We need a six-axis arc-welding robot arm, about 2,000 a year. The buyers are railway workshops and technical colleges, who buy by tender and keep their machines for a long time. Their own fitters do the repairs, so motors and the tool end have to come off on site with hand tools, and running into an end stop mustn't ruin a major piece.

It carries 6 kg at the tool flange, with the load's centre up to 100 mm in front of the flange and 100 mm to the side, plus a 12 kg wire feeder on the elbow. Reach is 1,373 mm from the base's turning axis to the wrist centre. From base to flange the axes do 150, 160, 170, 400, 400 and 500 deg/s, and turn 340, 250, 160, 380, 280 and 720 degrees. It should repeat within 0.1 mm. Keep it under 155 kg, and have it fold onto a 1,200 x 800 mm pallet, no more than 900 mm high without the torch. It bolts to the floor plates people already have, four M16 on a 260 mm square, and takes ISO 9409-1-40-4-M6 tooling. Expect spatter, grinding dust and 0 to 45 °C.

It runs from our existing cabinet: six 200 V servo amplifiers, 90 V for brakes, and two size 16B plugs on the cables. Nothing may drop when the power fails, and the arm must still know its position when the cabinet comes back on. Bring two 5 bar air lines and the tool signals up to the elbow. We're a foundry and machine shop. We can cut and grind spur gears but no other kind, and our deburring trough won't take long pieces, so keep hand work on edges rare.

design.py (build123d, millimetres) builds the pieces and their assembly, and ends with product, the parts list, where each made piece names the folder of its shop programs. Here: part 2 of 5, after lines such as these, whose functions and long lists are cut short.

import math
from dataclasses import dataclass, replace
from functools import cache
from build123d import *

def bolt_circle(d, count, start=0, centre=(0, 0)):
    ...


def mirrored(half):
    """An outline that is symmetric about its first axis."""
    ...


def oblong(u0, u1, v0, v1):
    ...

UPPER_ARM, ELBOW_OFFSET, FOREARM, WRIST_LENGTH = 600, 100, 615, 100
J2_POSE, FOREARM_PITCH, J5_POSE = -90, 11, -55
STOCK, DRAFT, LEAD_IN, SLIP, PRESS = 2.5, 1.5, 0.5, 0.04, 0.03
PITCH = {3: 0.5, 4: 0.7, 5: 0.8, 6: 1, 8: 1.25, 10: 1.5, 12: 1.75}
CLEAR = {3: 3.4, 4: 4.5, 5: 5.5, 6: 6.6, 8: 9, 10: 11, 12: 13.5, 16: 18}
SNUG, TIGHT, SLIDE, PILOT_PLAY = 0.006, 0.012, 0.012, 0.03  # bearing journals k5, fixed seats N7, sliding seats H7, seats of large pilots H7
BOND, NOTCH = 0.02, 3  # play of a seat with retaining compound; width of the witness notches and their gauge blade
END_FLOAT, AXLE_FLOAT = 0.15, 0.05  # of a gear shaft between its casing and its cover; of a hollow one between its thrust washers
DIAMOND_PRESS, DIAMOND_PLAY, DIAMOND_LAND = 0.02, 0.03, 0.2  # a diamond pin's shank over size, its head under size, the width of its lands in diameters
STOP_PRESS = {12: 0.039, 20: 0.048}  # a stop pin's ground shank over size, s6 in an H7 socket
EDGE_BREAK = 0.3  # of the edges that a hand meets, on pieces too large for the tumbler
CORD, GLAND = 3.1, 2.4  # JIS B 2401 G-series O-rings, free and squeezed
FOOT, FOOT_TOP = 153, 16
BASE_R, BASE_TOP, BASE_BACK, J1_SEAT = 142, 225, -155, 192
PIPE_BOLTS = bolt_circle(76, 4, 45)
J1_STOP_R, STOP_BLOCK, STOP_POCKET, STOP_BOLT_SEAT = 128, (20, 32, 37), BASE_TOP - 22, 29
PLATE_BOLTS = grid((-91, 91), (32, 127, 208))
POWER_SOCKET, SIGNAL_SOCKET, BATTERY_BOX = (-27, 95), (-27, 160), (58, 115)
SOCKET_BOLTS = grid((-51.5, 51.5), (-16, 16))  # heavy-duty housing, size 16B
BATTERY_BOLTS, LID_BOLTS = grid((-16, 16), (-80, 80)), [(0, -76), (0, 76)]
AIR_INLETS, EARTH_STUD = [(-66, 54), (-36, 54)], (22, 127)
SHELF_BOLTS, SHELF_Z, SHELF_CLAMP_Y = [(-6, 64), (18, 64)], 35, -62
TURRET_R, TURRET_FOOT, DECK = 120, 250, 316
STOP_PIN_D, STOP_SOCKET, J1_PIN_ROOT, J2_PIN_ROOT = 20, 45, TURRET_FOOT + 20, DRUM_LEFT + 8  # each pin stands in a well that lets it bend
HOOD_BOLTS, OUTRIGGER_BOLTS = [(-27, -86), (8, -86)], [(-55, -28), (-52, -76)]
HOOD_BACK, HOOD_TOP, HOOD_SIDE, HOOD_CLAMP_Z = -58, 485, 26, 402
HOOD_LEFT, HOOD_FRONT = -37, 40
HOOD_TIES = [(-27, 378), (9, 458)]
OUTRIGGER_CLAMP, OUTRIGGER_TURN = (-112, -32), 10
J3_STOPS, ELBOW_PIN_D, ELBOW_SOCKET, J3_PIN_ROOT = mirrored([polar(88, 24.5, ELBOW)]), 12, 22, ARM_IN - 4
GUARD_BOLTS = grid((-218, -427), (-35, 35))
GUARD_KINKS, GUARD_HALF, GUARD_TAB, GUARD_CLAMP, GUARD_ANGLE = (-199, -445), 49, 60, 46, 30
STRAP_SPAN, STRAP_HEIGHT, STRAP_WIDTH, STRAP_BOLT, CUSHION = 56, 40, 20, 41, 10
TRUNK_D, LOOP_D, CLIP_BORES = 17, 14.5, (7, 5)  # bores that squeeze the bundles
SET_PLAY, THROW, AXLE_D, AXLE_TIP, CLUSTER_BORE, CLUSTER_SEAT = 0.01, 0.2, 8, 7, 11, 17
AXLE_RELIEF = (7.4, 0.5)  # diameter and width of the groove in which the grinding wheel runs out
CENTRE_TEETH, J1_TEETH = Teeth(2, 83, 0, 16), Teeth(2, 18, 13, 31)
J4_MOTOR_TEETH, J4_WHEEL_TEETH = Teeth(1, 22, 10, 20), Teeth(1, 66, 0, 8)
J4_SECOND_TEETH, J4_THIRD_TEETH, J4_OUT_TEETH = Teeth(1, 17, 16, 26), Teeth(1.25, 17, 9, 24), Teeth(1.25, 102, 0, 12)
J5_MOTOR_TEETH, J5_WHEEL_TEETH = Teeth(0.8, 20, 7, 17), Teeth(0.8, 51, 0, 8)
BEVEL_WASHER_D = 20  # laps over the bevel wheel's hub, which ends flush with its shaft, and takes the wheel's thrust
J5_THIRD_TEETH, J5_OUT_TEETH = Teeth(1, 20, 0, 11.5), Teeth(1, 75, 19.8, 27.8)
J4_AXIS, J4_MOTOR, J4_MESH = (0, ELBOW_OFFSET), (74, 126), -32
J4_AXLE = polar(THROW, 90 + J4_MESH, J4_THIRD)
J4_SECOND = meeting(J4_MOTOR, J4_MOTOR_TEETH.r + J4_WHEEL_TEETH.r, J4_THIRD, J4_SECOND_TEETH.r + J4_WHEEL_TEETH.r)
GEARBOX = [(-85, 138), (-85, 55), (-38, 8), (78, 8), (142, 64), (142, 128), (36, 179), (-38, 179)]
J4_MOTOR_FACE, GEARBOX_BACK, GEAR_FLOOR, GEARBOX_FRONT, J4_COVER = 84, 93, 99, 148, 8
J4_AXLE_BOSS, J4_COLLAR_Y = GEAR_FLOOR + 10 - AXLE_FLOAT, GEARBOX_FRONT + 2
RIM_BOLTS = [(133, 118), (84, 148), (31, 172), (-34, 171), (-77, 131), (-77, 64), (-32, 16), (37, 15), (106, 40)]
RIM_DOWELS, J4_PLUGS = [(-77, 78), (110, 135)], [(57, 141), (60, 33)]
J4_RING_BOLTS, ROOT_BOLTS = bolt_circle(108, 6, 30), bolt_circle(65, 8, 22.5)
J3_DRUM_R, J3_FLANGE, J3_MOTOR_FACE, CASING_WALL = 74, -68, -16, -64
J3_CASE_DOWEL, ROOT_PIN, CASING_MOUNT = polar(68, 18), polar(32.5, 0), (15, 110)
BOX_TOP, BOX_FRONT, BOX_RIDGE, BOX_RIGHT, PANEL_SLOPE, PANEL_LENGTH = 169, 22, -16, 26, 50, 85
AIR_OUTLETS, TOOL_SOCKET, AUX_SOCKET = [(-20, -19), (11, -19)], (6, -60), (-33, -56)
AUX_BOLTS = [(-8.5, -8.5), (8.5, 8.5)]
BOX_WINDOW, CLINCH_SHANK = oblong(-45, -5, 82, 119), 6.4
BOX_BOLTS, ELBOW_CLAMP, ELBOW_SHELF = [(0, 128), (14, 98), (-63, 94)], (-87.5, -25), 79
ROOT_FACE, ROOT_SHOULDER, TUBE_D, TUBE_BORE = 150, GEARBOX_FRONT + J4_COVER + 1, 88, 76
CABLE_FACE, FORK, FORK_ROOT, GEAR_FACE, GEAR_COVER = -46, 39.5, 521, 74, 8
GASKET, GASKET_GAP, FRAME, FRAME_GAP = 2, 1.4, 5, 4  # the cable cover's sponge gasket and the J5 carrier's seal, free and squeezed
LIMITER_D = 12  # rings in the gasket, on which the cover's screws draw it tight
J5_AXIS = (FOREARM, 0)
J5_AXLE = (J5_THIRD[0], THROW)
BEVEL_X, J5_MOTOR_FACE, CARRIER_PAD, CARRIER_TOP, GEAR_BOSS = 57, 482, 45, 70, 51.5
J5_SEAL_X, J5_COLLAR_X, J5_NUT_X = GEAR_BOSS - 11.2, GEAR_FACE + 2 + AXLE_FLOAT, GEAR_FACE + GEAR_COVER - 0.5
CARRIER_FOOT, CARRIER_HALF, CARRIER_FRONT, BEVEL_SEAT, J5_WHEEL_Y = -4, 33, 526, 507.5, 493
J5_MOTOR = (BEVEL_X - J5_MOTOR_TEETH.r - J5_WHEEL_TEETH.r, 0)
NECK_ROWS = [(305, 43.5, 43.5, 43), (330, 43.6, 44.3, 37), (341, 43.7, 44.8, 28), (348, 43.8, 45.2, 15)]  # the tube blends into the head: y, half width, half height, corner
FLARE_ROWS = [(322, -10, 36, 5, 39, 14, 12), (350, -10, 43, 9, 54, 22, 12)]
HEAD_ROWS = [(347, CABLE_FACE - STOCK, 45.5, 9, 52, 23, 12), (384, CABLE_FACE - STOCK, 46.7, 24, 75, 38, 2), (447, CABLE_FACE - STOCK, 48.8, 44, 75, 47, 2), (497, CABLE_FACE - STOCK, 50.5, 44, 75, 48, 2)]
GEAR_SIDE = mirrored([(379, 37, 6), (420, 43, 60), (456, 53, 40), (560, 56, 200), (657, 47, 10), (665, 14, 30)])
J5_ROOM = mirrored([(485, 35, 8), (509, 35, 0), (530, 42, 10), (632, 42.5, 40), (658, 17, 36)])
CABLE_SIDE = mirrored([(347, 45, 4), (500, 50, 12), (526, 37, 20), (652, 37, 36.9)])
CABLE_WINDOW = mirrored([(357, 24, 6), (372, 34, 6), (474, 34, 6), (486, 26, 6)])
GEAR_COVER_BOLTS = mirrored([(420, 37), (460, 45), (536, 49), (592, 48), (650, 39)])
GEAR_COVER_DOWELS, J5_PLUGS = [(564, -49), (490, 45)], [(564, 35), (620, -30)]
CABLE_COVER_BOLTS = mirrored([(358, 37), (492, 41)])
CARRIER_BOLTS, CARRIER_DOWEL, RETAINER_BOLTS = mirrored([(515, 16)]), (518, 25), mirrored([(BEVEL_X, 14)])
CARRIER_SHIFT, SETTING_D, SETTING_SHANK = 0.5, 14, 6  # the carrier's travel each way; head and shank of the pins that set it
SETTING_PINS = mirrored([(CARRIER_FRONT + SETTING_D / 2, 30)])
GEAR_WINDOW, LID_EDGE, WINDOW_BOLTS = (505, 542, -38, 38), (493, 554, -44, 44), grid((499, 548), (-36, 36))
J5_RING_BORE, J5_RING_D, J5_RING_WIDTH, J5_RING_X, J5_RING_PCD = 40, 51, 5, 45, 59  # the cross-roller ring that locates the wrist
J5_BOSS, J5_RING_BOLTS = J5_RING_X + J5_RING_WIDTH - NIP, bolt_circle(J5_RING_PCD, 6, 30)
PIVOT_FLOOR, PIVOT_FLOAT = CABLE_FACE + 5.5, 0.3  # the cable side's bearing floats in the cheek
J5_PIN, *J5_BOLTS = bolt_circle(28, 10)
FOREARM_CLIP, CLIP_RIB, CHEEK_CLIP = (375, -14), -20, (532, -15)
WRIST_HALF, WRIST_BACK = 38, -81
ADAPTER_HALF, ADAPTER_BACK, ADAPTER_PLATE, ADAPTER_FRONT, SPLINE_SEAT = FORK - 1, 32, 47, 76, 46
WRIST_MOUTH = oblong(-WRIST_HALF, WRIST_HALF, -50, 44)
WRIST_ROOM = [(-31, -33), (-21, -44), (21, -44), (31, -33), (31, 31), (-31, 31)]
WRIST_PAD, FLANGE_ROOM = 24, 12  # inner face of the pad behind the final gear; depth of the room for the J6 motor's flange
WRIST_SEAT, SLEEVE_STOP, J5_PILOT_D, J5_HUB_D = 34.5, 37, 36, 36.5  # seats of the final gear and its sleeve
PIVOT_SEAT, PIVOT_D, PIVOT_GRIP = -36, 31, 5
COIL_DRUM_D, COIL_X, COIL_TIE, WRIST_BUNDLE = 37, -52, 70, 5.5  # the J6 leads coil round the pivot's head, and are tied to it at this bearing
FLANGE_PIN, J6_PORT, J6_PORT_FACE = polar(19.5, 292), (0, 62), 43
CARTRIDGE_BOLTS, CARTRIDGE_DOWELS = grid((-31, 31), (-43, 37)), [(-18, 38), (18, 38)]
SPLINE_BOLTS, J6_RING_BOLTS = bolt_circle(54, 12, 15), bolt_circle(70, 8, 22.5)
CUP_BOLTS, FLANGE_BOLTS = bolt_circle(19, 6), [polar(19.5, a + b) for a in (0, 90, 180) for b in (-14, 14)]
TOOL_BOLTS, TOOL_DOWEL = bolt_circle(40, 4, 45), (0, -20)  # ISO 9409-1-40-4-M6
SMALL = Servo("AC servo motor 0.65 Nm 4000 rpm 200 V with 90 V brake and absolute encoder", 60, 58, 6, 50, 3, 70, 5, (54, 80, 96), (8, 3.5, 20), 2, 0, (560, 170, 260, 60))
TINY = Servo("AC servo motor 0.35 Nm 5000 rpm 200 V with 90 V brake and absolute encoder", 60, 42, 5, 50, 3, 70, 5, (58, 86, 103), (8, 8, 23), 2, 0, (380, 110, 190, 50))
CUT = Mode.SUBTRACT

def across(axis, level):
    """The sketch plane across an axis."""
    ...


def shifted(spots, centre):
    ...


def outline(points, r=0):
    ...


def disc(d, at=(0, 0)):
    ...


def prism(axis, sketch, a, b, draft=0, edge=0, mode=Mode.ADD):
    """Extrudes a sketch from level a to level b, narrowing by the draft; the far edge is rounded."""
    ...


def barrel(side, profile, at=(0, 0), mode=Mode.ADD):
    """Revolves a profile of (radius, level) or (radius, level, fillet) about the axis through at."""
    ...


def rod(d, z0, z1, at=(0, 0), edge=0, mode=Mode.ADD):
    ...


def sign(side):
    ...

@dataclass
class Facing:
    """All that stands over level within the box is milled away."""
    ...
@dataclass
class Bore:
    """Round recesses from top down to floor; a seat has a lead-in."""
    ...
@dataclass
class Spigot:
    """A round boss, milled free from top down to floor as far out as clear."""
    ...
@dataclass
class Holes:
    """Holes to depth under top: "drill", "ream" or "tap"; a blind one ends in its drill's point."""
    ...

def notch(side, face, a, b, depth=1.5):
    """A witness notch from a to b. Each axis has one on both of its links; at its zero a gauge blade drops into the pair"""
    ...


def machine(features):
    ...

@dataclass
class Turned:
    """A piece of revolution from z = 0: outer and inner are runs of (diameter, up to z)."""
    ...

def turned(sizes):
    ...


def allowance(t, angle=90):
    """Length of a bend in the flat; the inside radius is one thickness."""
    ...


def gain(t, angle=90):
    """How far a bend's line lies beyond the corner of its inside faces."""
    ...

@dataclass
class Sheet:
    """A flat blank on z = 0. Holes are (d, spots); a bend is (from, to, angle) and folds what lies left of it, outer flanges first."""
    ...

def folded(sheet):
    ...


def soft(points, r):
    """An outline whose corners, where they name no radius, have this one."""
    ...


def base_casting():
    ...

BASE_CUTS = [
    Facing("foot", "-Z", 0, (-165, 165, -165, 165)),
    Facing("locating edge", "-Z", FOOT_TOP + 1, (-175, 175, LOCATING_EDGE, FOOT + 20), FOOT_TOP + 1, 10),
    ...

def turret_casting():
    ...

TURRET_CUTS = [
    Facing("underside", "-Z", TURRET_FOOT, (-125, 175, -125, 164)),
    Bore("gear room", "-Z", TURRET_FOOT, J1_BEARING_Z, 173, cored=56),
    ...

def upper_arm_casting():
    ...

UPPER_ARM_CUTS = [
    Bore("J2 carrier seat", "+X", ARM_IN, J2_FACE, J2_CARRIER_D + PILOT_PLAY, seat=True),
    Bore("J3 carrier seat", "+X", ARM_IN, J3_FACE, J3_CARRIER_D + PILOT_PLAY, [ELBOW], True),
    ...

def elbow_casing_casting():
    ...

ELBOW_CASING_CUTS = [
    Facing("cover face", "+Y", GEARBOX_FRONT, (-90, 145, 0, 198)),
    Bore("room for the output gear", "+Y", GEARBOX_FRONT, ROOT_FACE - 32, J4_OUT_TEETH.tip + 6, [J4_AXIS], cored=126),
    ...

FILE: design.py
@cache
def forearm_casting():
    left, right = CABLE_FACE - STOCK, GEAR_FACE + STOCK
    with BuildPart() as forearm:
        prism("Y", disc(TUBE_D), ROOT_FACE - 3 - STOCK, 356)
        loft([across("Y", y) * outline(oblong(-wide, wide, -high, high), r) for y, wide, high, r in NECK_ROWS], ruled=True)
        for rows in (FLARE_ROWS, HEAD_ROWS):
            loft([across("Y", y) * outline(mirrored([(x0, top, 1), (crown, top, 30), (x1, shoulder, r)])) for y, x0, top, crown, x1, shoulder, r in rows], ruled=True)
        prism("X", outline(mirrored([(490, 45, 0), (FORK_ROOT + 2, 37, 8)])), FORK + 2, -15, edge=6)  # bulge over the gear carrier
        prism("X", outline(GEAR_SIDE), right, FORK - 2, edge=1.5)
        prism("X", outline(mirrored([(470, 40, 0), *CABLE_SIDE[1:4]])), left, 2 - FORK, edge=1.5)  # cheek
        barrel("+Y", [(0, 140), (22, 140), (22, 172, 4), (TUBE_BORE / 2, 174, 6), (TUBE_BORE / 2, 345), (32, 362), (32, 390), (0, 390)], mode=CUT)
        prism("X", outline(CABLE_WINDOW), left, 10, mode=CUT)
        prism("X", outline(oblong(374, 482, -40, 40), 8), -38, 16, mode=CUT)
        prism("X", outline(mirrored([(384, 31), (470, 31), (478, 35), (509, 35)]), 4), right, CARRIER_FOOT - 2, edge=1, mode=CUT)
        prism("X", outline(J5_ROOM), right, FORK + 4.5, mode=CUT)
        prism("X", disc(69, J5_AXIS), FORK + 2, J5_BOSS + STOCK, DRAFT)
        prism("X", outline(oblong(J5_AXLE[0], FOREARM, -9, 9)), FORK + 2, J5_BOSS - 1, DRAFT)  # rib between the bosses
        for y, z in SETTING_PINS:
            prism("X", outline(oblong(y - 8, y + 8, math.copysign(22, z), math.copysign(50, z)), 7), FORK + 2, GEAR_BOSS + STOCK, DRAFT)
        prism("X", disc(22, J5_AXLE), FORK + 2, GEAR_BOSS + STOCK, DRAFT)
        prism("X", outline(oblong(509, CARRIER_FRONT, -31, 31), 2), FORK + 2, CARRIER_PAD + 2)
        prism("X", outline(oblong(J5_MOTOR_FACE, 492, -36, 36)), -14, CARRIER_FOOT - 2)  # sill under the carrier's seal
        prism("X", outline(oblong(367, 382, -42, -7), 4), CLIP_RIB - STOCK, CLIP_RIB + 10)  # rib for the cable clip
    return forearm.part


FOREARM_CUTS = [
    Facing("gear cover face", "+X", GEAR_FACE, (370, 668, -58, 58)),
    Bore("J5 boss", "+X", J5_BOSS + STOCK, J5_BOSS, 71, [J5_AXIS]),
    Bore("axle boss", "+X", GEAR_BOSS + STOCK, GEAR_BOSS, 28, [J5_AXLE]),
    Bore("J5 bearing seat", "+X", J5_BOSS, J5_RING_X, J5_RING_D + SNUG, [J5_AXIS], True),
    Bore("oil seal seat", "+X", J5_RING_X, J5_SEAL_X, 48, [J5_AXIS], True),
    Bore("hub hole", "+X", J5_SEAL_X, FORK - 1, 45, [J5_AXIS]),
    Holes("axle", "+X", GEAR_BOSS, 6.5, AXLE_TIP, [J5_AXLE], "ream"),
    Holes("bearing retainer screws", "+X", J5_BOSS, 7, 3, shifted(J5_RING_BOLTS, J5_AXIS), "tap"),
    Bore("bosses of the setting pins", "+X", GEAR_BOSS + STOCK, GEAR_BOSS, 20, SETTING_PINS),
    Holes("setting pins", "+X", GEAR_BOSS, 7.5, SETTING_SHANK, SETTING_PINS, "ream"),
    Facing("carrier pad", "+X", CARRIER_PAD, (503, CARRIER_FRONT + 2, -34.5, 34.5), GEAR_BOSS + STOCK - CARRIER_PAD, 4),
    Facing("land of the carrier seal", "+X", CARRIER_FOOT - FRAME_GAP, (473, 500, -CARRIER_HALF - FRAME_GAP, CARRIER_HALF + FRAME_GAP), GEAR_FACE - CARRIER_FOOT + FRAME_GAP, 10),
    Holes("carrier screws", "+X", CARRIER_PAD, 12, 5, CARRIER_BOLTS, "tap"),
    Holes("carrier dowel", "+X", CARRIER_PAD, 6, 4, [CARRIER_DOWEL], "ream"),
    notch("+X", TUBE_D / 2, (ROOT_SHOULDER + 3, 0), (ROOT_SHOULDER + 13, 0)),
    Holes("gear cover screws", "+X", GEAR_FACE, 10, 4, GEAR_COVER_BOLTS, "tap"),
    Holes("dowels", "+X", GEAR_FACE, 6, 4, GEAR_COVER_DOWELS, "ream"),
    Facing("cable cover face", "-X", CABLE_FACE, (344, 655, -53, 53)),
    Bore("pivot bearing seat", "-X", CABLE_FACE, PIVOT_FLOOR, 44 + SLIDE, [J5_AXIS], True),
    Bore("pivot hole", "-X", PIVOT_FLOOR, 1 - FORK, 41.5, [J5_AXIS]),
    Holes("cable cover screws", "-X", CABLE_FACE, 11, 6, CABLE_COVER_BOLTS, "tap"),
    Holes("cheek clip screw", "-X", CABLE_FACE, 2 - CABLE_FACE - FORK, 4, [CHEEK_CLIP], "tap", True),
    Facing("clip seat", "-X", CLIP_RIB, (362, 404, -22, 12), 3, 6),
    Holes("clip screw", "-X", CLIP_RIB, 10, 4, [FOREARM_CLIP], "tap", True),
    *(Facing("fork", side, -sign(side), (-FORK, FORK, FORK_ROOT, 690), 58, 10, cored=True) for side in ("+Z", "-Z")),
    notch("-Z", -CABLE_SIDE[3][1], (CABLE_FACE - 3, FOREARM), (3 - FORK, FOREARM)),
    Facing("root end", "-Y", ROOT_FACE - 3, (-45, 45, -45, 45)),
    Spigot("bearing pilot", "-Y", ROOT_FACE - 3, ROOT_FACE, 55 - SLIP, 92),
    Spigot("seat of the wear ring", "-Y", ROOT_FACE, ROOT_SHOULDER, 75 - 2 * SLIP, 92),
    Holes("root screws", "-Y", ROOT_FACE, 13, 5, ROOT_BOLTS, "tap"),
    Holes("root pin", "-Y", ROOT_FACE, 12, 5, [ROOT_PIN]),
]


@cache
def gear_cover_casting():
    with BuildPart() as cover:
        prism("X", outline(GEAR_SIDE), GEAR_FACE - 1.5, GEAR_FACE + GEAR_COVER, DRAFT, 1.5)
        prism("Z", outline([(GEAR_FACE + 2.5, 378), (GEAR_FACE + 9, 378), (GEAR_FACE + 9, 404)]), -50, 50, mode=CUT)  # runs out into the flare
        prism("X", outline(oblong(430, 480, -31, 31), 8), GEAR_FACE - 1.5, GEAR_FACE + 4, 3, 2, CUT)
        prism("X", outline(oblong(*LID_EDGE), 6), J5_NUT_X, J5_NUT_X + 1.5, DRAFT)  # stock on the lid's land
        prism("X", outline(oblong(*GEAR_WINDOW), 7), J5_NUT_X + 1.5, GEAR_FACE - 1.5, 2, mode=CUT)  # the bevel pair is set through it
    return cover.part


GEAR_COVER_CUTS = [
    Facing("joint face", "-X", GEAR_FACE, (370, 668, -58, 58), 2),
    Bore("seat of the axle's collar", "-X", GEAR_FACE, J5_COLLAR_X, BEVEL_WASHER_D + 2, [J5_AXLE]),
    Holes("axle", "-X", J5_COLLAR_X, GEAR_COVER - 2, AXLE_D, [J5_AXLE], "ream", True),
    Bore("seat of the axle's nut", "+X", GEAR_FACE + GEAR_COVER, J5_NUT_X, 16, [J5_AXLE]),
    Facing("wheel pocket", "-X", GEAR_FACE + 5, (J5_WHEEL_Y - 2, GEAR_WINDOW[0] + 7, -29, 29), 5, 6),
    Facing("land of the lid", "+X", J5_NUT_X, tuple(v + 2 * s for v, s in zip(LID_EDGE, (-1, 1, -1, 1))), 1.5, 8),
    Holes("lid screws", "+X", J5_NUT_X, J5_NUT_X - GEAR_FACE, 4, WINDOW_BOLTS, "tap", True),
    Holes("grease ports", "+X", GEAR_FACE + GEAR_COVER, GEAR_COVER, 6, J5_PLUGS, "tap", True),
    Holes("dowels", "-X", GEAR_FACE, 4.5, 4, GEAR_COVER_DOWELS, "ream"),
    Holes("screw holes", "+X", GEAR_FACE + GEAR_COVER, GEAR_COVER, CLEAR[4], GEAR_COVER_BOLTS, through=True),
    Bore("screw heads", "+X", GEAR_FACE + GEAR_COVER, GEAR_FACE + 4, 8, GEAR_COVER_BOLTS, cored=CLEAR[4]),
]

COVER_FACE, COVER_SEAT, COVER_CROWN = CABLE_FACE - GASKET_GAP, -53, -70


@cache
def cable_cover_casting():
    rim = COVER_FACE + 1.5
    with BuildPart() as hollow:
        prism("X", outline(mirrored([(357, 23, 6), (380, 32, 6), (470, 32, 6), (484, 27, 6), (500, 27, 6), (520, 31, 6), (646, 31, 30)])), rim, COVER_CROWN + 4, 3, 2)
        prism("Z", outline([(-40, 340), (-50, 355), (-68, 382), (-68, 611), (-54, 650), (-40, 650)]), -50, 50, mode=Mode.INTERSECT)
    with BuildPart() as cover:
        prism("X", outline(mirrored([(348, 39, 4), (500, 42, 12), (526, 36.5, 20), (651.5, 36.5, 36)])), rim, COVER_CROWN - 2, 2)
        prism("Z", outline([(-40, 340), (-52, 347), (COVER_CROWN, 377, 30), (COVER_CROWN, 619, 60), (-57, 655), (-40, 655)]), -50, 50, mode=Mode.INTERSECT)
        crown = [face for face in cover.faces() if face.normal_at().X < -0.5]
        fillet([edge for edge in cover.edges() if sum(edge in face.edges() for face in crown) == 1], 4.5)
        prism("X", outline(CABLE_SIDE), rim, COVER_SEAT - 1.5, 2, 1.5)  # flange
        add(hollow.part, mode=CUT)
    return cover.part


CABLE_COVER_CUTS = [
    Facing("joint face", "+X", COVER_FACE, (344, 655, -53, 53), 2),
    Bore("screw notches", "-X", COVER_CROWN, COVER_SEAT, 20, CABLE_COVER_BOLTS),
    Holes("screw holes", "-X", COVER_SEAT, COVER_FACE - COVER_SEAT, CLEAR[6], CABLE_COVER_BOLTS, through=True),
]

WRIST_FACE = ADAPTER_BACK  # the J6 cartridge seats metal on metal


@cache
def wrist_housing_casting():
    front = WRIST_FACE + 1.5
    with BuildPart() as housing:
        loft([across("Y", front) * outline(WRIST_MOUTH, 6), across("Y", WRIST_BACK) * outline(oblong(1.5 - WRIST_HALF, WRIST_HALF - 1.5, -48, 38), 6)], ruled=True)
        fillet(housing.faces().sort_by(Axis.Y)[0].edges(), 4)
        prism("Y", outline(WRIST_ROOM, 6), front, WRIST_BACK + 5, 1, 3, CUT)
        # The pad behind the final gear's screws and its pin's blind hole runs up to the rim, where a riser feeds it
        prism("Y", outline(mirrored([(WRIST_PAD, 19), (35, 30)])), WRIST_BACK + 4, front, 1)
    return housing.part


WRIST_HOUSING_CUTS = [
    Facing("cartridge face", "+Y", WRIST_FACE, (-40, 40, -52, 46), 2),
    Facing("head of the pad", "+Y", WRIST_FACE - FLANGE_ROOM, (WRIST_PAD - 1, WRIST_PAD + 6, -26, 26), FLANGE_ROOM, 3, cored=True),
    Facing("room for the motor's flange", "+Y", WRIST_FACE - FLANGE_ROOM, (-31.5, 31.5, -31.5, 31.5), FLANGE_ROOM, 3, cored=True),
    Holes("cartridge screws", "+Y", WRIST_FACE, 12, 5, CARTRIDGE_BOLTS, "tap"),
    Holes("dowels", "+Y", WRIST_FACE, 5, 4, CARTRIDGE_DOWELS, "ream"),
    Bore("stop of the sleeve", "+X", WRIST_HALF, SLEEVE_STOP, 42),
    Bore("final gear seat", "+X", SLEEVE_STOP, WRIST_SEAT, J5_PILOT_D, seat=True),
    Holes("final gear screws", "+X", WRIST_SEAT, 9.5, 4, J5_BOLTS, "tap", True),
    Holes("final gear pin", "+X", WRIST_SEAT, 5.5, 4, [J5_PIN]),  # blind: the hollow pin lies open to the grease
    notch("-X", -WRIST_HALF, (0, -46), (0, -37), 2),
    Bore("pivot shoulder", "-X", -WRIST_HALF, PIVOT_SEAT, 38),
    Bore("pivot seat", "-X", PIVOT_SEAT, -29, PIVOT_D, seat=True),
]


def machined(casting, cuts):
    with BuildPart() as piece:
        add(casting)
        machine(cuts)
    return piece.part


def make_base():
    return machined(base_casting(), BASE_CUTS)


def make_turret():
    return machined(turret_casting(), TURRET_CUTS)


def make_upper_arm():
    return machined(upper_arm_casting(), UPPER_ARM_CUTS)


def make_elbow_casing():
    return machined(elbow_casing_casting(), ELBOW_CASING_CUTS)


def make_forearm():
    return machined(forearm_casting(), FOREARM_CUTS)


def make_gear_cover():
    return machined(gear_cover_casting(), GEAR_COVER_CUTS)


def make_cable_cover():
    return machined(cable_cover_casting(), CABLE_COVER_CUTS)


def make_wrist_housing():
    return machined(wrist_housing_casting(), WRIST_HOUSING_CUTS)


# ======== Milled pieces

CARRIER_BLOCK = (CARRIER_FOOT, CARRIER_TOP, J5_MOTOR_FACE, CARRIER_FRONT, -CARRIER_HALF, CARRIER_HALF)
GUIDE = 4.02  # the groove in which the carrier slides on its dowel
J5_CARRIER_CUTS = [
    Bore("motor seat", "-Y", J5_MOTOR_FACE, J5_MOTOR_FACE + 3.2, SMALL.pilot + SLIP, [J5_MOTOR], True),
    Bore("pinion room", "-Y", J5_MOTOR_FACE + 3.2, J5_WHEEL_Y + 10.5, 20, [J5_MOTOR]),
    Holes("motor screws", "-Y", J5_MOTOR_FACE, 8, 5, SMALL.bolts(J5_MOTOR), "tap"),
    Facing("step", "+Y", CARRIER_FRONT - 19, (-30, CARRIER_PAD, -60, 60), 19, 10),
    Bore("bearing seats", "+Y", CARRIER_FRONT, BEVEL_SEAT, 19 + SLIDE, [(BEVEL_X, 0)], True),
    Bore("shaft hole", "+Y", BEVEL_SEAT, BEVEL_SEAT - 6, 16, [(BEVEL_X, 0)]),
    Facing("wheel slot", "+X", BEVEL_X - 23, (J5_WHEEL_Y - 3.5, J5_WHEEL_Y + 10, -26, 26), CARRIER_TOP - BEVEL_X + 23, 6),
    Holes("screw holes", "+X", CARRIER_TOP, CARRIER_TOP - CARRIER_PAD, 5 + 2 * CARRIER_SHIFT, CARRIER_BOLTS, through=True),
    Facing("guide groove", "+Y", CARRIER_DOWEL[0] - 4, (CARRIER_PAD - 2, CARRIER_PAD + 6, CARRIER_DOWEL[1] - GUIDE / 2, CARRIER_DOWEL[1] + GUIDE / 2), CARRIER_FRONT - CARRIER_DOWEL[0] + 4, 1.5),
    Holes("retainer screws", "+Y", CARRIER_FRONT, 5.5, 3, RETAINER_BOLTS, "tap"),
]


def make_j5_gear_carrier():
    x0, x1, y0, y1, z0, z1 = CARRIER_BLOCK
    with BuildPart() as carrier:
        prism("Z", outline(oblong(x0, x1, y0, y1)), z0, z1)
        machine(J5_CARRIER_CUTS)
    return carrier.part


STOP_BLOCK_CUTS = [Holes("screw hole", "+Z", STOP_BLOCK[2], STOP_BLOCK[2], CLEAR[8], [(0, 0)], through=True), Bore("screw head", "+Z", STOP_BLOCK[2], STOP_BOLT_SEAT, 15)]


def make_stop_block():
    with BuildPart() as block:
        Box(*STOP_BLOCK, align=(Align.CENTER, Align.CENTER, Align.MIN))
        machine(STOP_BLOCK_CUTS)
    return block.part


J6_ADAPTER_CUTS = [
    Facing("motor face", "-Y", ADAPTER_BACK, (-45, 45, -52, 46), 2),
    Facing("bearing face", "+Y", ADAPTER_FRONT, (-46, 46, -46, 46), 2),
    *(Facing("flat", side, 50 - sign(side), (x, x + 20, -62, 56), height, 10) for side, height in (("+Y", 27), ("-Y", 19)) for x in (ADAPTER_HALF, -ADAPTER_HALF - 20)),
    Bore("screw heads", "+Y", ADAPTER_FRONT, ADAPTER_PLATE, 10, CARTRIDGE_BOLTS),
    Bore("circular spline seat", "+Y", ADAPTER_FRONT, SPLINE_SEAT, 60 + SLIP, seat=True, cored=44),
    Bore("spot faces", "-Y", ADAPTER_BACK, ADAPTER_BACK + 3.4, 5, SPLINE_BOLTS),
    Bore("motor seat", "-Y", ADAPTER_BACK, ADAPTER_BACK + 3.2, TINY.pilot + SLIP, seat=True, cored=42),
    Holes("spline screws", "-Y", ADAPTER_BACK, SPLINE_SEAT - ADAPTER_BACK, 3, SPLINE_BOLTS, "tap", True),
    Holes("bearing screws", "+Y", ADAPTER_FRONT, 9, 3, J6_RING_BOLTS, "tap"),
    Holes("cartridge screws", "-Y", ADAPTER_BACK, ADAPTER_PLATE - ADAPTER_BACK, CLEAR[5], CARTRIDGE_BOLTS, through=True),
    Holes("motor screws", "-Y", ADAPTER_BACK, 8.5, 5, TINY.bolts(), "tap"),
    Holes("dowels", "-Y", ADAPTER_BACK, 6, 4, CARTRIDGE_DOWELS, "ream"),
    notch("+Y", ADAPTER_FRONT, (0, -46), (0, -41), 3),
    *(Holes("grease port", side, sign(side) * J6_PORT_FACE, 13, 5, [J6_PORT], "tap", True) for side in ("+Z", "-Z")),
]


@cache
def j6_adapter_casting():
    back = ADAPTER_BACK - 1.5
    with BuildPart() as adapter:
        prism("Y", disc(87), back, ADAPTER_FRONT + 1.5, 1)
        prism("Y", outline(oblong(-ADAPTER_HALF - 2.4, ADAPTER_HALF + 2.4, -50, 50)), back, ADAPTER_FRONT + 1.5, 1, mode=Mode.INTERSECT)  # flats pass between the fork's cheeks
        prism("Y", outline(WRIST_MOUTH, 6), back, ADAPTER_PLATE + 1.5, DRAFT)
        prism("Y", disc(56), ADAPTER_FRONT + 1.5, SPLINE_SEAT + 2, 2, 2, CUT)
        prism("Y", disc(45), SPLINE_SEAT + 3, back, DRAFT, mode=CUT)
    return adapter.part


def make_j6_adapter():
    return machined(j6_adapter_casting(), J6_ADAPTER_CUTS)


# ======== Turned pieces and gears

def keyseat(radius, z0, z1, w=3):
    depth, cutter = {2: (1.2, 1.5), 3: (1.8, 3)}[w]
    return Facing("keyseat", "+X", radius - depth, (-w / 2, w / 2, z0, z1), depth, cutter / 2)


def stop_pin(d, socket, free):
    """Soft steel, pressed into its socket: an overrun bends it, and it is replaced."""
    return Turned([(d + STOP_PRESS[d], socket), (d - 0.2, socket + free)], edge=0.8)


def axle_blank(thread, spigot, collar, journal, tip):
    """From the slotted end; the journal is ground off centre."""
    return Turned([(6, thread), (AXLE_D - SLIDE, spigot), (13, collar), (AXLE_D + 2 * THROW + 0.1, journal), (AXLE_TIP - SLIDE, tip)],
                  cuts=[Facing("driver slot", "-Z", 1.5, (-0.75, 0.75, -5, 5), 1.5, 0.75)])


J1_PIPE = Turned([(86, 4), (57 - SLIP, 12), (55, 127)], [(49, 127)], cuts=[Holes("screw holes", "-Z", 0, 4, CLEAR[4], PIPE_BOLTS, through=True)], edge=0.6, taper=(-1, 5, 1.8))
J4_PIPE = Turned([(40, 32), (38 + 2 * PRESS, 49)], [(32, 49)], edge=0.8, taper=(0, 5, 1.7))
WEAR_RING = Turned([(80, 6.8)], [(75, 6.8)])
J5_PIVOT = Turned([(PIVOT_D + 3 * PRESS, PIVOT_GRIP), (35 + SNUG, 14.8), (COIL_DRUM_D, 26)], [(26, 14), (32, 26)], edge=0.5, cuts=[
    Facing("way of the leads", "+Z", 16, (-26, 26, -26, -7), 10, 4), Holes("tie hole", "+X", COIL_DRUM_D / 2, 3, 3, [(0, 18)], through=True)])

J5_SLEEVE = Turned([(J5_RING_BORE, 7), (43.5, J5_RING_X - SLEEVE_STOP - 0.1)], [(J5_HUB_D, J5_RING_X - SLEEVE_STOP - 0.1)], edge=0.2, taper=(0, 2.5, 0.9))  # pressed home against the inner ring, and the oil seal's track
SETTING_PIN = Turned([(SETTING_SHANK - SLIDE, 7), (SETTING_D, 14), (8, 7 + J5_NUT_X - GEAR_BOSS - 0.3)])  # heads are graded from 13.2 to 14.8 in steps of 0.04; the lid keeps the pins in
STOP_PIN, ELBOW_STOP = stop_pin(STOP_PIN_D, STOP_SOCKET, 43), stop_pin(ELBOW_PIN_D, ELBOW_SOCKET, 29)
BEARING_SPACER = Turned([(11, 6.5)], [(8.2, 6.5)], edge=0.2)
GEAR_BOLTS = bolt_circle(84, 6)
CENTRE_GEAR = Turned([(CENTRE_TEETH.tip, 16), (70, 19), (65 + SNUG, 29)], [(64, 4), (58, 29)], CENTRE_TEETH, cuts=[
    Holes("screw holes", "+Z", 16, 16, CLEAR[5], GEAR_BOLTS, through=True), Bore("screw heads", "+Z", 16, 11, 10, GEAR_BOLTS, cored=CLEAR[5])])
J1_PINION = Turned([(30, 13), (J1_TEETH.tip, 31)], [(16, 31)], J1_TEETH, 5)
J4_PINION = Turned([(18, 10), (J4_MOTOR_TEETH.tip, 20)], [(10, 20)], J4_MOTOR_TEETH, 3)
J4_WHEEL = Turned([(J4_WHEEL_TEETH.tip, 8)], [(10, 8)], J4_WHEEL_TEETH, 3)
J4_THIRD_WHEEL = Turned([(J4_WHEEL_TEETH.tip, 8)], [(CLUSTER_SEAT, 8)], J4_WHEEL_TEETH, 2)
J4_SECOND_SHAFT = Turned([(8 + SNUG, 6), (10 + PRESS, 15), (14, 16), (J4_SECOND_TEETH.tip, 26), (10.5, 53), (8 - BOND, 59)], teeth=J4_SECOND_TEETH, cuts=[keyseat(5, 6.8, 14.8)])
J4_THIRD_SHAFT = Turned([(CLUSTER_SEAT + TIGHT, 9), (J4_THIRD_TEETH.tip, 24), (CLUSTER_SEAT, 37)], [(CLUSTER_BORE, 10.2), (9, 26.8), (CLUSTER_BORE, 37)], J4_THIRD_TEETH, cuts=[keyseat(CLUSTER_SEAT / 2 + 0.01, 0.7, 8.7, 2)])
J4_AXLE_BLANK, J5_AXLE_BLANK = axle_blank(8.5, 14, 16, 54.8, 63.8), axle_blank(8.5, 13, 15, 37.3, 43.3)
J4_OUTPUT_GEAR = Turned([(J4_OUT_TEETH.tip, 12), (76, 14), (55 - SLIP, 17)], [(38, 17)], J4_OUT_TEETH, cuts=[
    Holes("screw holes", "-Z", 0, 14, CLEAR[5], ROOT_BOLTS, through=True), Holes("pin hole", "-Z", 0, 14, 5, [ROOT_PIN], through=True),
    Holes("lightening holes", "-Z", 0, 12, 16, bolt_circle(96, 12), through=True)])
J5_PINION = Turned([(13.6, 7), (J5_MOTOR_TEETH.tip, 17)], [(8, 17)], J5_MOTOR_TEETH, 2, [Holes("set screw", side, sign(side) * 6.8, 3, 3, [(0, 3.5)], "tap", True) for side in ("-X", "+Y")], 0.2)
J5_WHEEL = Turned([(J5_WHEEL_TEETH.tip, 8)], [(8 + SNUG + BOND, 8)], J5_WHEEL_TEETH, 2, edge=0.2)
J5_THIRD_SHAFT = Turned([(J5_THIRD_TEETH.tip, 11.5), (CLUSTER_SEAT + TIGHT, 20.5)], [(CLUSTER_BORE, 20.5)], J5_THIRD_TEETH, cuts=[keyseat(CLUSTER_SEAT / 2 + 0.01, 11.8, 19.8, 2)])
J5_WEB = 17
J5_FINAL_GEAR = Turned([(J5_PILOT_D - SLIDE, 3), (J5_HUB_D + 2 * PRESS, 10.6), (J5_RING_BORE + SNUG, 15.5), (43.5, J5_OUT_TEETH.z0), (J5_OUT_TEETH.tip, J5_OUT_TEETH.z1)],
                       [(14, J5_WEB), (37, J5_OUT_TEETH.z1)], J5_OUT_TEETH, cuts=[
    Holes("screw holes", "+Z", J5_WEB, J5_WEB, CLEAR[4], J5_BOLTS, through=True), Holes("pin hole", "+Z", J5_WEB, J5_WEB, 4, [J5_PIN], through=True),
    Holes("ways to the retainer's screws", "+Z", J5_OUT_TEETH.z1, 8, 6.5, bolt_circle(J5_RING_PCD, 6, 30 - J5_POSE), through=True)])
TOOL_FLANGE = Turned([(28 - SLIP, 10), (52, 11), (62, 17), (50 - SLIP, 22)], cuts=[
    Bore("centring recess", "+Z", 22, 18, 25, seat=True),
    Holes("tool screws", "+Z", 22, 12, 6, TOOL_BOLTS, "tap", True),
    Holes("tool dowel", "+Z", 22, 7, 6, [TOOL_DOWEL], "ream"),
    Holes("bearing screws", "+Z", 22, 12, CLEAR[4], FLANGE_BOLTS, through=True),
    Bore("screw heads", "+Z", 22, 16, 7.6, FLANGE_BOLTS, cored=CLEAR[4]),
    Holes("pin hole", "+Z", 22, 12, 3, [FLANGE_PIN], through=True),
    notch("+Z", 17, (0, 28), (0, 34), 3),
    Holes("flexspline screws", "-Z", 0, 10, 5, CUP_BOLTS, "tap")])


def make_j1_pipe():
    return turned(J1_PIPE)


def make_j4_pipe():
    return turned(J4_PIPE)


def make_wear_ring():
    return turned(WEAR_RING)


def make_j5_pivot():
    return turned(J5_PIVOT)


def make_j5_sleeve():
    return turned(J5_SLEEVE)


def make_setting_pin():
    return turned(SETTING_PIN)


def make_stop():
    return turned(ELBOW_STOP)


def make_stop_pin():
    return turned(STOP_PIN)


def eccentric_axle(blank):
    (_, collar), (d, journal) = blank.outer[2:4]
    with BuildPart() as axle:
        add(turned(blank))
        prism("Z", disc(d + 1) - disc(AXLE_D, (THROW, 0)), collar, journal, mode=CUT)
        prism("Z", disc(d + 1) - disc(AXLE_RELIEF[0]), collar, collar + AXLE_RELIEF[1], mode=CUT)
    return axle.part


def make_j4_axle():
    return eccentric_axle(J4_AXLE_BLANK)


def make_j5_axle():
    return eccentric_axle(J5_AXLE_BLANK)


def make_j4_third_wheel():
    return turned(J4_THIRD_WHEEL)


def make_bearing_spacer():
    return turned(BEARING_SPACER)


def make_centre_gear():
    return turned(CENTRE_GEAR)


def make_j1_pinion():
    return turned(J1_PINION)


def make_j4_pinion():
    return turned(J4_PINION)


def make_j4_wheel():
    return turned(J4_WHEEL)


def make_j4_second_shaft():
    return turned(J4_SECOND_SHAFT)


def make_j4_third_shaft():
    return turned(J4_THIRD_SHAFT)


def make_j4_output_gear():
    return turned(J4_OUTPUT_GEAR)


def make_j5_pinion():
    return turned(J5_PINION)


def make_j5_wheel():
    return turned(J5_WHEEL)


def make_j5_third_shaft():
    return turned(J5_THIRD_SHAFT)


def make_j5_final_gear():
    return turned(J5_FINAL_GEAR)


def make_tool_flange():
    return turned(TOOL_FLANGE)


# ======== Sheet pieces

def strap_bolts(centre, angle=0):
    return bolt_circle(2 * STRAP_BOLT, 2, angle, centre)


def flipped(spots):
    return [(p[0], -p[1], *p[2:]) for p in spots]


J4_COLLAR_SEAT = GEARBOX_FRONT + J4_COVER - J4_COLLAR_Y
J4_COVER_PLATE = Sheet(J4_COVER, soft(GEARBOX, 8), [(78, [J4_AXIS])], taps=[(6, J4_PLUGS)], cuts=[
    Bore("bearing seat", "+Z", J4_COVER, J4_COVER - 2, 120 + PILOT_PLAY, [J4_AXIS], True, 78),
    Bore("oil seal seat", "+Z", J4_COVER - 2, 1, 95, [J4_AXIS], True, 78),
    Bore("tube hole", "+Z", 1, -0.5, 90, [J4_AXIS], cored=78),
    Bore("shaft seat", "+Z", J4_COVER, J4_COVER - 5 - END_FLOAT, 19 + SLIDE, [J4_SECOND], True),
    Bore("relief", "+Z", J4_COVER - 5, J4_COVER - 5.7, 16, [J4_SECOND]),
    Bore("seat of the axle's collar", "+Z", J4_COVER, J4_COLLAR_SEAT, 16, [J4_AXLE]),
    Holes("axle", "+Z", J4_COLLAR_SEAT, J4_COLLAR_SEAT, AXLE_D, [J4_AXLE], "ream", True),
    notch("-Z", 0, *shifted([(51, 0), (61, 0)], J4_AXIS)),
    Holes("screw holes", "+Z", J4_COVER, J4_COVER, CLEAR[5], RIM_BOLTS + shifted(J4_RING_BOLTS, J4_AXIS), through=True),
    Holes("dowels", "+Z", J4_COVER, 4.5, 5, RIM_DOWELS, "ream")])

CONNECTOR_PLATE = Sheet(4, soft(oblong(-98, 98, 24, 216), 5),
    [(CLEAR[5], PLATE_BOLTS + SHELF_BOLTS), (12.2, AIR_INLETS)],
    [soft(shifted(oblong(-43, 43, -17.5, 17.5), at), 3) for at in (POWER_SOCKET, SIGNAL_SOCKET)] + [soft(shifted(oblong(-19.5, 19.5, -72, 72), BATTERY_BOX), 2)],
    taps=[(5, [EARTH_STUD]), (4, shifted(SOCKET_BOLTS, POWER_SOCKET) + shifted(SOCKET_BOLTS, SIGNAL_SOCKET) + shifted(BATTERY_BOLTS, BATTERY_BOX))])


def strap_blank(t=2):
    g, w = gain(t), STRAP_WIDTH / 2
    shoulder = STRAP_SPAN / 2 + g
    heel = shoulder + 2 * g + STRAP_HEIGHT - t
    bolt = heel + g + STRAP_BOLT - STRAP_SPAN / 2 - t
    bends = [((s * x, s * w), (s * x, -s * w), angle) for x, angle in ((heel, 90), (shoulder, -90)) for s in (1, -1)]
    return Sheet(t, soft(oblong(-bolt - 8, bolt + 8, -w, w), 2), [(CLEAR[5], [(-bolt, 0), (bolt, 0)])], bends=bends)


def base_shelf_blank(t=5):
    """Carries the fixed end of the J1 cable loop."""
    line = BASE_BACK + t - gain(t)
    up = lambda z: line - gain(t) - (z - SHELF_Z - t)
    y0, y1, end = SHELF_CLAMP_Y - 12, SHELF_CLAMP_Y + 12, up(73)
    edge = [(-16, end), (28, end), (28, y0), (50, y0), (50, y1), (-50, y1), (-50, y0), (-16, y0)]
    return Sheet(t, soft(edge, 3), bends=[((28, line), (-16, line), 90)], taps=[(5, strap_bolts((0, SHELF_CLAMP_Y)) + [(x, up(z)) for x, z in SHELF_BOLTS])])


def turret_hood_blank(t=6):
    """Stands over the J1 pipe; its side flange carries the turning end of the cable loop."""
    g, left, right = gain(t), HOOD_LEFT, HOOD_SIDE - t - 2
    foot, roof, side = DECK + t - g, HOOD_TOP + g, HOOD_SIDE + g
    z0, z1, axis = HOOD_CLAMP_Z - 16, HOOD_CLAMP_Z + 16, side + g - HOOD_BACK
    edge = [(left, foot - 32), (right, foot - 32), (right, z0, 1.5), (axis + 50, z0), (axis + 50, z1), (right, z1, 1.5), (right, roof + 100), (left, roof + 100)]
    bends = [((right, foot), (left, foot), 90), ((left, roof), (right, roof), -90), ((side, z1), (side, z0), -90)]
    slots = [soft(shifted(oblong(-3.5, 3.5, -8, 8), at), 2) for at in HOOD_TIES]
    return Sheet(t, soft(edge, 3), [(CLEAR[6], [(x, foot - g + y - HOOD_BACK + t) for x, y in HOOD_BOLTS])], slots, bends, [(5, strap_bolts((axis, HOOD_CLAMP_Z)))])


def arm_guard_blank(t=3):
    """Covers the upper arm's cable channel; both ends bend outward and carry a clamp."""
    g, h = gain(t, GUARD_ANGLE), GUARD_HALF
    near, far = GUARD_KINKS[0] + g, GUARD_KINKS[1] - g
    clamps = strap_bolts((near + GUARD_CLAMP, 0), 90) + strap_bolts((far - GUARD_CLAMP, 0), 90)
    bends = [((near, h), (near, -h), GUARD_ANGLE), ((far, -h), (far, h), GUARD_ANGLE)]
    return Sheet(t, soft(oblong(far - GUARD_TAB, near + GUARD_TAB, -h, h), 6), [(CLEAR[8], GUARD_BOLTS), (CLEAR[5], clamps)], bends=bends)


def connector_box_blank(t=3):
    """Roof, sloping panel and right cheek; the left cheek, which carries them, is welded on."""
    g, left, right = gain(t), CASING_WALL, BOX_RIGHT
    ridge = BOX_RIDGE - gain(t, PANEL_SLOPE)
    root, hem = ridge + allowance(t, PANEL_SLOPE) / 2 + 2, ridge - PANEL_LENGTH
    right_cheek = lambda y, z: (right + 2 * g + BOX_TOP - z, y)
    edge = [(left, BOX_FRONT, 1), (left, hem, 1), (right - 0.5, hem), (right - 0.5, ridge - 10), (right - t - 1, ridge - 5), (right - t - 1, root, 1),
            (*right_cheek(root, 164), 0), right_cheek(root - 5, 164), right_cheek(-68, 108), right_cheek(-40, 108), right_cheek(7, 152),
            (-23, 7, 1), (-23, 17), (-34, 17), (-34, 7, 1), (-56.5, 7, 1), (-56.5, BOX_FRONT, 1)]
    panel = lambda spots: shifted(spots, (0, ridge))
    holes = [(12.2, panel(AIR_OUTLETS)), (24.2, panel([TOOL_SOCKET])), (16.2, panel([AUX_SOCKET])), (CLEAR[3], panel(shifted(AUX_BOLTS, AUX_SOCKET)))]
    bends = [((right - t - 1, ridge), (left, ridge), -PANEL_SLOPE), ((right + g, 7), (right + g, root), -90)]
    return Sheet(t, soft(edge, 2), holes, bends=bends)


def elbow_shelf_blank(t=3):
    """A plate on the connector box's cheek, with a shelf for the clamp."""
    g, (x, y) = gain(t), ELBOW_CLAMP
    line = ELBOW_SHELF - g
    out = lambda reach: line - g + reach - (CASING_WALL - BOX_CHEEK.t - t)
    edge = [(25, 138), (-8, 138), (-44, 128), (-75, 100), (-75, out(x - 11)), (25, out(x - 11))]
    window = [(u, out(x + CUSHION), 1) for u, _ in BOX_WINDOW[:2]] + soft(BOX_WINDOW[2:], 5)
    return Sheet(t, flipped(soft(edge, 4)), [(CLEAR[6], flipped(BOX_BOLTS)), (CLINCH_SHANK, flipped(strap_bolts((y, out(x)))))], [flipped(window)], [((-75, -line), (25, -line), 90)])


def cushion_blank(d):
    """Half of a clamp's lining, a little higher than the strap that squeezes it."""
    w, h, r = STRAP_SPAN / 2, STRAP_HEIGHT / 2 + 0.5, d / 2
    return Sheet(CUSHION, [(-w, -h, 2), (w, -h, 2), (w, 0, 0.5), (r, 0, 0), (r, -r, r), (-r, -r, r), (-r, 0, 0), (-w, 0, 0.5)])


CABLE_STRAP, BASE_SHELF, TURRET_HOOD = strap_blank(), base_shelf_blank(), turret_hood_blank()
BOX_CHEEK = Sheet(4, flipped(soft([(BOX_FRONT, 77), (BOX_FRONT, BOX_TOP + 3.5), (BOX_RIDGE - 1.6, BOX_TOP + 3.5), (-74, 104.5), (-74, 77)], 2)), [(CLEAR[6], flipped(BOX_BOLTS))], [flipped(soft(BOX_WINDOW, 12))])
HOOD_CHEEK = Sheet(3, flipped(soft([(HOOD_BACK - 5, HOOD_CLAMP_Z + 13), (HOOD_FRONT, HOOD_CLAMP_Z + 13), (HOOD_FRONT, HOOD_TOP + 5), (HOOD_BACK - 5, HOOD_TOP + 5, 11)], 3)))
ARM_GUARD, CONNECTOR_BOX, ELBOW_BRACKET = arm_guard_blank(), connector_box_blank(), elbow_shelf_blank()
TRUNK_CUSHION, LOOP_CUSHION = cushion_blank(TRUNK_D), cushion_blank(LOOP_D)
OUTRIGGER = Sheet(8, soft([(-40, -7), (-164, -29), (-160, -53), (-40, -91)], 5), [(CLEAR[6], OUTRIGGER_BOLTS)], taps=[(5, strap_bolts(OUTRIGGER_CLAMP, OUTRIGGER_TURN))])
GEAR_LID = Sheet(4, soft(oblong(*LID_EDGE), 6), [(CLEAR[4], WINDOW_BOLTS)])
J5_RETAINER = Sheet(2, soft(oblong(-34, 34, -34, 34), 34), [(CLEAR[3], J5_RING_BOLTS), (47, [(0, 0)])])  # clamps the outer ring
# Soft closed-cell sponge, 20 kPa at 30% squeeze: the cover's nose, which has no screw, closes it with 36 N
COVER_GASKET = Sheet(GASKET, CABLE_SIDE, [(LIMITER_D, CABLE_COVER_BOLTS)], [mirrored([*CABLE_WINDOW[:3], (486, 28, 6), (500, 28, 6), (520, 31, 6), (646, 31, 30)])])
CARRIER_RIM = [oblong(CARRIER_FOOT - w, CARRIER_TOP + w, -CARRIER_HALF - w, CARRIER_HALF + w) for w in (0, FRAME)]
CARRIER_SEAL = Sheet(FRAME, soft(CARRIER_RIM[1], 1), windows=[soft(CARRIER_RIM[0], 0.5)])  # parts the J5 grease bath from the cable room


def make_j4_cover_plate():
    return folded(J4_COVER_PLATE)


def make_connector_plate():
    return folded(CONNECTOR_PLATE)


def make_cable_strap():
    return folded(CABLE_STRAP)


def make_base_shelf():
    return folded(BASE_SHELF)


def make_turret_hood():
    return folded(TURRET_HOOD)


def make_outrigger():
    return folded(OUTRIGGER)


def make_arm_guard():
    with BuildPart() as guard:
        add(folded(ARM_GUARD))
        rims = [edge for face in guard.faces() if face.bounding_box().size.Y > 2 * GUARD_HALF - 1 for edge in face.outer_wire().edges()]
        chamfer([edge for edge in rims if rims.count(edge) == 1], EDGE_BREAK)  # brushed
    return guard.part


def make_connector_box():
    return folded(CONNECTOR_BOX)


def make_box_cheek():
    return folded(BOX_CHEEK)


def make_elbow_bracket():
    return folded(ELBOW_BRACKET)


def make_trunk_cushion():
    return folded(TRUNK_CUSHION)


def make_loop_cushion():
    return folded(LOOP_CUSHION)


def make_j5_retainer():
    return folded(J5_RETAINER)


def make_gear_lid():
    return folded(GEAR_LID)


def make_cover_gasket():
    return folded(COVER_GASKET)


def make_carrier_seal():
    return folded(CARRIER_SEAL)


def make_hood_cheek():
    return folded(HOOD_CHEEK)


# ======== Bought parts: each function gives the shape and its catalogue entry

def thread(d, a, b, male=False, pitch=None):
    return {"male": male, "d": d, "pitch": pitch or PITCH[d], "from": list(a), "to": list(b)}


def tapped(d, spots, z0, z1):
    """Cuts tapped holes along z, and lists them."""
    drilled(d, spots, z0, z1)
    return [thread(d, (*at, z0), (*at, z1)) for at in spots]


def drilled(d, spots, z0, z1):
    add([Solid.make_cylinder(d / 2, abs(z1 - z0), Plane((*at, min(z0, z1)))) for at in spots], mode=CUT)


def hexagon(flats):
    return outline(bolt_circle(flats / math.cos(math.radians(30)), 6))


def entry(piece, name, finish=None, grams=None, threads=None, material=None):
    words = {"bought": name, "finish": finish, "grams": grams, "threads": threads, "material": material}
    return piece.part, {k: v for k, v in words.items() if v}


CAP_HEAD = {3: (5.5, 2.5), 4: (7, 3), 5: (8.5, 4), 6: (10, 5), 8: (13, 6), 10: (16, 8), 12: (18, 10), 16: (24, 14)}
SHAFT_WASHER = ("washer 3.2x12x1.5, hardened", 3.2, 12, 1.5)
BLACK, STEEL, ZINC, NICKEL, RUBBER = "blackened steel", "steel", "zinc steel", "nickel", "black rubber"
YELLOW, MOTOR_PAINT, RED, DRAB = "#e3a812 paint", "#34363c paint", "#b8262f plastic", "#625e54 paint"


@cache
def cap_screw(d, length):
    head, key = CAP_HEAD[d]
    with BuildPart() as screw:
        barrel("+Z", [(0, -length), (0.4 * d, -length), (d / 2, 0.1 * d - length), (d / 2, 0), (head / 2, 0), (head / 2, 0.9 * d), (head / 2 - 0.1 * d, d), (0, d)])
        prism("Z", hexagon(key), 0.45 * d, d, mode=CUT)
    return entry(screw, f"ISO4762 M{d}x{length}", BLACK)


def grease_plug(d, length):
    shape, words = cap_screw(d, length)
    return shape, {**words, "bought": f"sealing screw M{d}x{length}, socket head, pre-coated thread", "threads": [thread(d, (0, 0, 0), (0, 0, -length), True)]}


@cache
def thread_cap():
    with BuildPart() as cap:
        rod(12, 0, -12)
        prism("Z", outline(oblong(-4, 4, -0.6, 0.6)), 0, -2, mode=CUT)
    return entry(cap, "slotted blanking screw M12x12, headless, PA6", YELLOW.replace("paint", "plastic"), 1.5, [thread(12, (0, 0, 0), (0, 0, -12), True)], "PA6")


@cache
def floor_anchor():
    with BuildPart() as anchor:
        rod(24, 0, 9, edge=2)
        rod(16, 0, -FOOT_TOP - 6)  # drawn down to the floor plate that it screws into
        prism("Z", hexagon(12), 3, 9, mode=CUT)
    return entry(anchor, "low-head socket screw DIN 7984 M16x40", ZINC, 85, [thread(16, (0, 0, 0), (0, 0, -FOOT_TOP - 6), True, 2)])


@cache
def button_screw(d, length):
    with BuildPart() as screw:
        barrel("+Z", [(0, -length), (d / 2, -length), (d / 2, 0), (0.95 * d, 0), (0.95 * d, 0.1 * d), (0.65 * d, 0.55 * d, 0.375 * d), (0, 0.55 * d)])
        prism("Z", hexagon(d / 2 + 0.5), 0.225 * d, 0.55 * d, mode=CUT)
    return entry(screw, f"ISO7380 M{d}x{length}", BLACK)


@cache
def set_screw(d, length):
    with BuildPart() as screw:
        rod(d, 0, -length)
        prism("Z", hexagon(d / 2), -0.4 * length, 0, mode=CUT)
    return entry(screw, f"ISO4026 M{d}x{length}", BLACK)


@cache
def nut(name, d, flats, height, pitch=None):
    with BuildPart() as piece:
        prism("Z", hexagon(flats), 0, height)
        rod(d, 0, height, mode=CUT)
    return entry(piece, name, ZINC, threads=pitch and [thread(d, (0, 0, 0), (0, 0, height), pitch=pitch)])


@cache
def clinch_nut():
    with BuildPart() as piece:
        barrel("+Z", [(2.5, -0.9), (CLINCH_SHANK / 2, -0.9), (CLINCH_SHANK / 2, 0), (4.35, 0), (4.35, 2), (2.5, 2)])
    return entry(piece, "CLINCH M5", ZINC)


@cache
def washer(name, bore, d, t, finish=ZINC):
    with BuildPart() as piece:
        barrel("+Z", oblong(bore / 2, d / 2, 0, t))
    return entry(piece, name, finish)


@cache
def dowel(d, length):
    with BuildPart() as pin:
        rod(d, 0, length)
        chamfer(pin.edges().filter_by(GeomType.CIRCLE), d / 10)
    return entry(pin, f"ISO2338 {d}x{length}")


@cache
def diamond_pin(d, length):
    """A round shank, and a head that bears on two lands on its y axis: along x its hole may lie 0.07 to 0.1 off"""
    grip, r, land, shank = (d + DIAMOND_PRESS) / 2, (d - DIAMOND_PLAY) / 2, DIAMOND_LAND * d / 2, {4: 5, 5: 8, 8: 12}[d]
    with BuildPart() as pin:
        barrel("+Z", [(0, 0), (0.4 * d, 0), (grip, d / 10), (grip, shank), (r, shank), (r, length - d / 10), (r - d / 10, length), (0, length)])
        flank = math.sqrt(r ** 2 - land ** 2)
        relief = outline([(0.35 * d, 0), *mirrored([(land, flank), (land, d), (d, d)])])
        for turn in (0, 180):
            prism("Z", Rot(0, 0, turn) * relief, shank, length, mode=CUT)
    return entry(pin, f"diamond locating pin {d}x{length}, hardened, shank p6, head e7", STEEL, material="tool steel O1")


@cache
def spring_pin(d, length):
    with BuildPart() as pin:
        barrel("+Z", [(0.3 * d, 0), (0.42 * d, 0), (d / 2, 0.2 * d), (d / 2, length - 0.2 * d), (0.42 * d, length), (0.3 * d, length)])
    return entry(pin, f"coiled spring pin ISO 8748 {d}x{length}", BLACK, material="spring steel")


@cache
def e_clip():
    with BuildPart() as clip:
        barrel("+Z", oblong(3, 6, 0, 0.7))
        prism("Z", outline(oblong(0, 7, -2.63, 2.63)), 0, 0.7, mode=CUT)
    return entry(clip, "DIN6799 6", BLACK)


@cache
def needle_cage():
    with BuildPart() as cage:
        barrel("+Z", oblong((AXLE_D + SNUG) / 2, CLUSTER_BORE / 2, 0, 10))
    return entry(cage, "needle roller bearing cage K 8x11x10", STEEL, 2)


@cache
def parallel_key(w, length):
    """Lies along z from 0, its back on x = 0."""
    with BuildPart() as key:
        prism("X", outline(oblong(-w / 2, w / 2, 0, length), w / 2), 0, w)
    return entry(key, f"parallel key DIN 6885 A {w}x{w}x{length}", STEEL, material="steel C45")


@cache
def o_ring(bore):
    with BuildPart() as ring:
        Torus((bore + CORD) / 2, CORD / 2)
    return entry(ring, f"ORING {bore}x{CORD}", RUBBER, material="rubber NBR")


@cache
def oil_seal(bore, d, width):
    r, rim, wall = bore / 2, d / 2, min(1.5, (d - bore) / 8)
    with BuildPart() as seal:
        barrel("+Z", [(r + 1, 0), (rim, 0), (rim, width), (rim - wall, width), (rim - wall, wall), (r + 2.5, wall), (r + 2, width - 0.5), (r, width - 0.5), (r, width - 2)])
    return entry(seal, f"radial shaft seal {bore}x{d}x{width} NBR", RUBBER, material="rubber NBR")


BEARINGS = {"698": (8, 19, 6), "6707": (35, 44, 5), "6813": (65, 85, 10)}


@cache
def ball_bearing(number):
    bore, d, width = BEARINGS[number]
    land = 0.16 * (d - bore)
    a, b = bore / 2 + land, d / 2 - land
    name = f"BEARING {number}" if bore < 30 else f"ball bearing {number}-2RS {bore}x{d}x{width}"
    with BuildPart() as inner:
        barrel("+Z", oblong(bore / 2, a, 0, width))
    with BuildPart() as outer:
        barrel("+Z", [(a + 0.04, 0.3), (b, 0.3), (b, 0), (d / 2, 0), (d / 2, width), (b, width), (b, width - 0.3), (a + 0.04, width - 0.3)])
    return entry(inner, name, STEEL), entry(outer, name, STEEL)


def race(r, width, play=0, vee=2):
    """The vee between the rings of a cross-roller bearing, from z = 0 up."""
    return [(r + play, 0), (r + play, width / 2 - vee), (r + play + vee, width / 2), (r + play, width / 2 + vee), (r + play, width)]


@cache
def j4_bearing():
    name, width = "cross-roller bearing 55x120x15, sealed, with mounting holes", 15
    with BuildPart() as inner:
        barrel("+Z", [(27.5, 0), *race(42, width), (27.5, width)])
        drilled(CLEAR[5], ROOT_BOLTS, 0, width)
        drilled(5, [ROOT_PIN], 0, width)
    with BuildPart() as outer:
        barrel("+Z", [(60, 0), *race(42, width, 0.05), (60, width)])
        holes = tapped(5, J4_RING_BOLTS, 0, width)
    return entry(inner, name, STEEL, 360), entry(outer, name, STEEL, 640, holes)


@cache
def j5_bearing():
    name, bore, rim, width = "cross-roller bearing 40x51x5, preloaded, C0 2.5 kN", J5_RING_BORE / 2, J5_RING_D / 2, J5_RING_WIDTH
    with BuildPart() as inner:
        barrel("+Z", [(bore, 0), *race(22.3, width, vee=1), (bore, width)])
    with BuildPart() as outer:
        barrel("+Z", [(rim, 0), *race(22.3, width, 0.05, 1), (rim, width)])
    return entry(inner, name, STEEL, 12), entry(outer, name, STEEL, 16)


@cache
def j6_bearing():
    name, width = "cross-roller bearing 28x77x12, sealed, with mounting holes", 12
    with BuildPart() as inner:
        barrel("+Z", [(14, 0), *race(27, width), (14, width)])
        drilled(3, [FLANGE_PIN], 3, width)
        holes = tapped(4, FLANGE_BOLTS, 0, width)
    with BuildPart() as outer:
        barrel("+Z", [(38.5, 0), (30, 0), (30, -2), (27.05, -2), *race(27, width, 0.05)[1:], (38.5, width, 1)])
        drilled(CLEAR[3], J6_RING_BOLTS, 0, width)
    return entry(inner, name, BLACK, 210, holes), entry(outer, name, BLACK, 230)
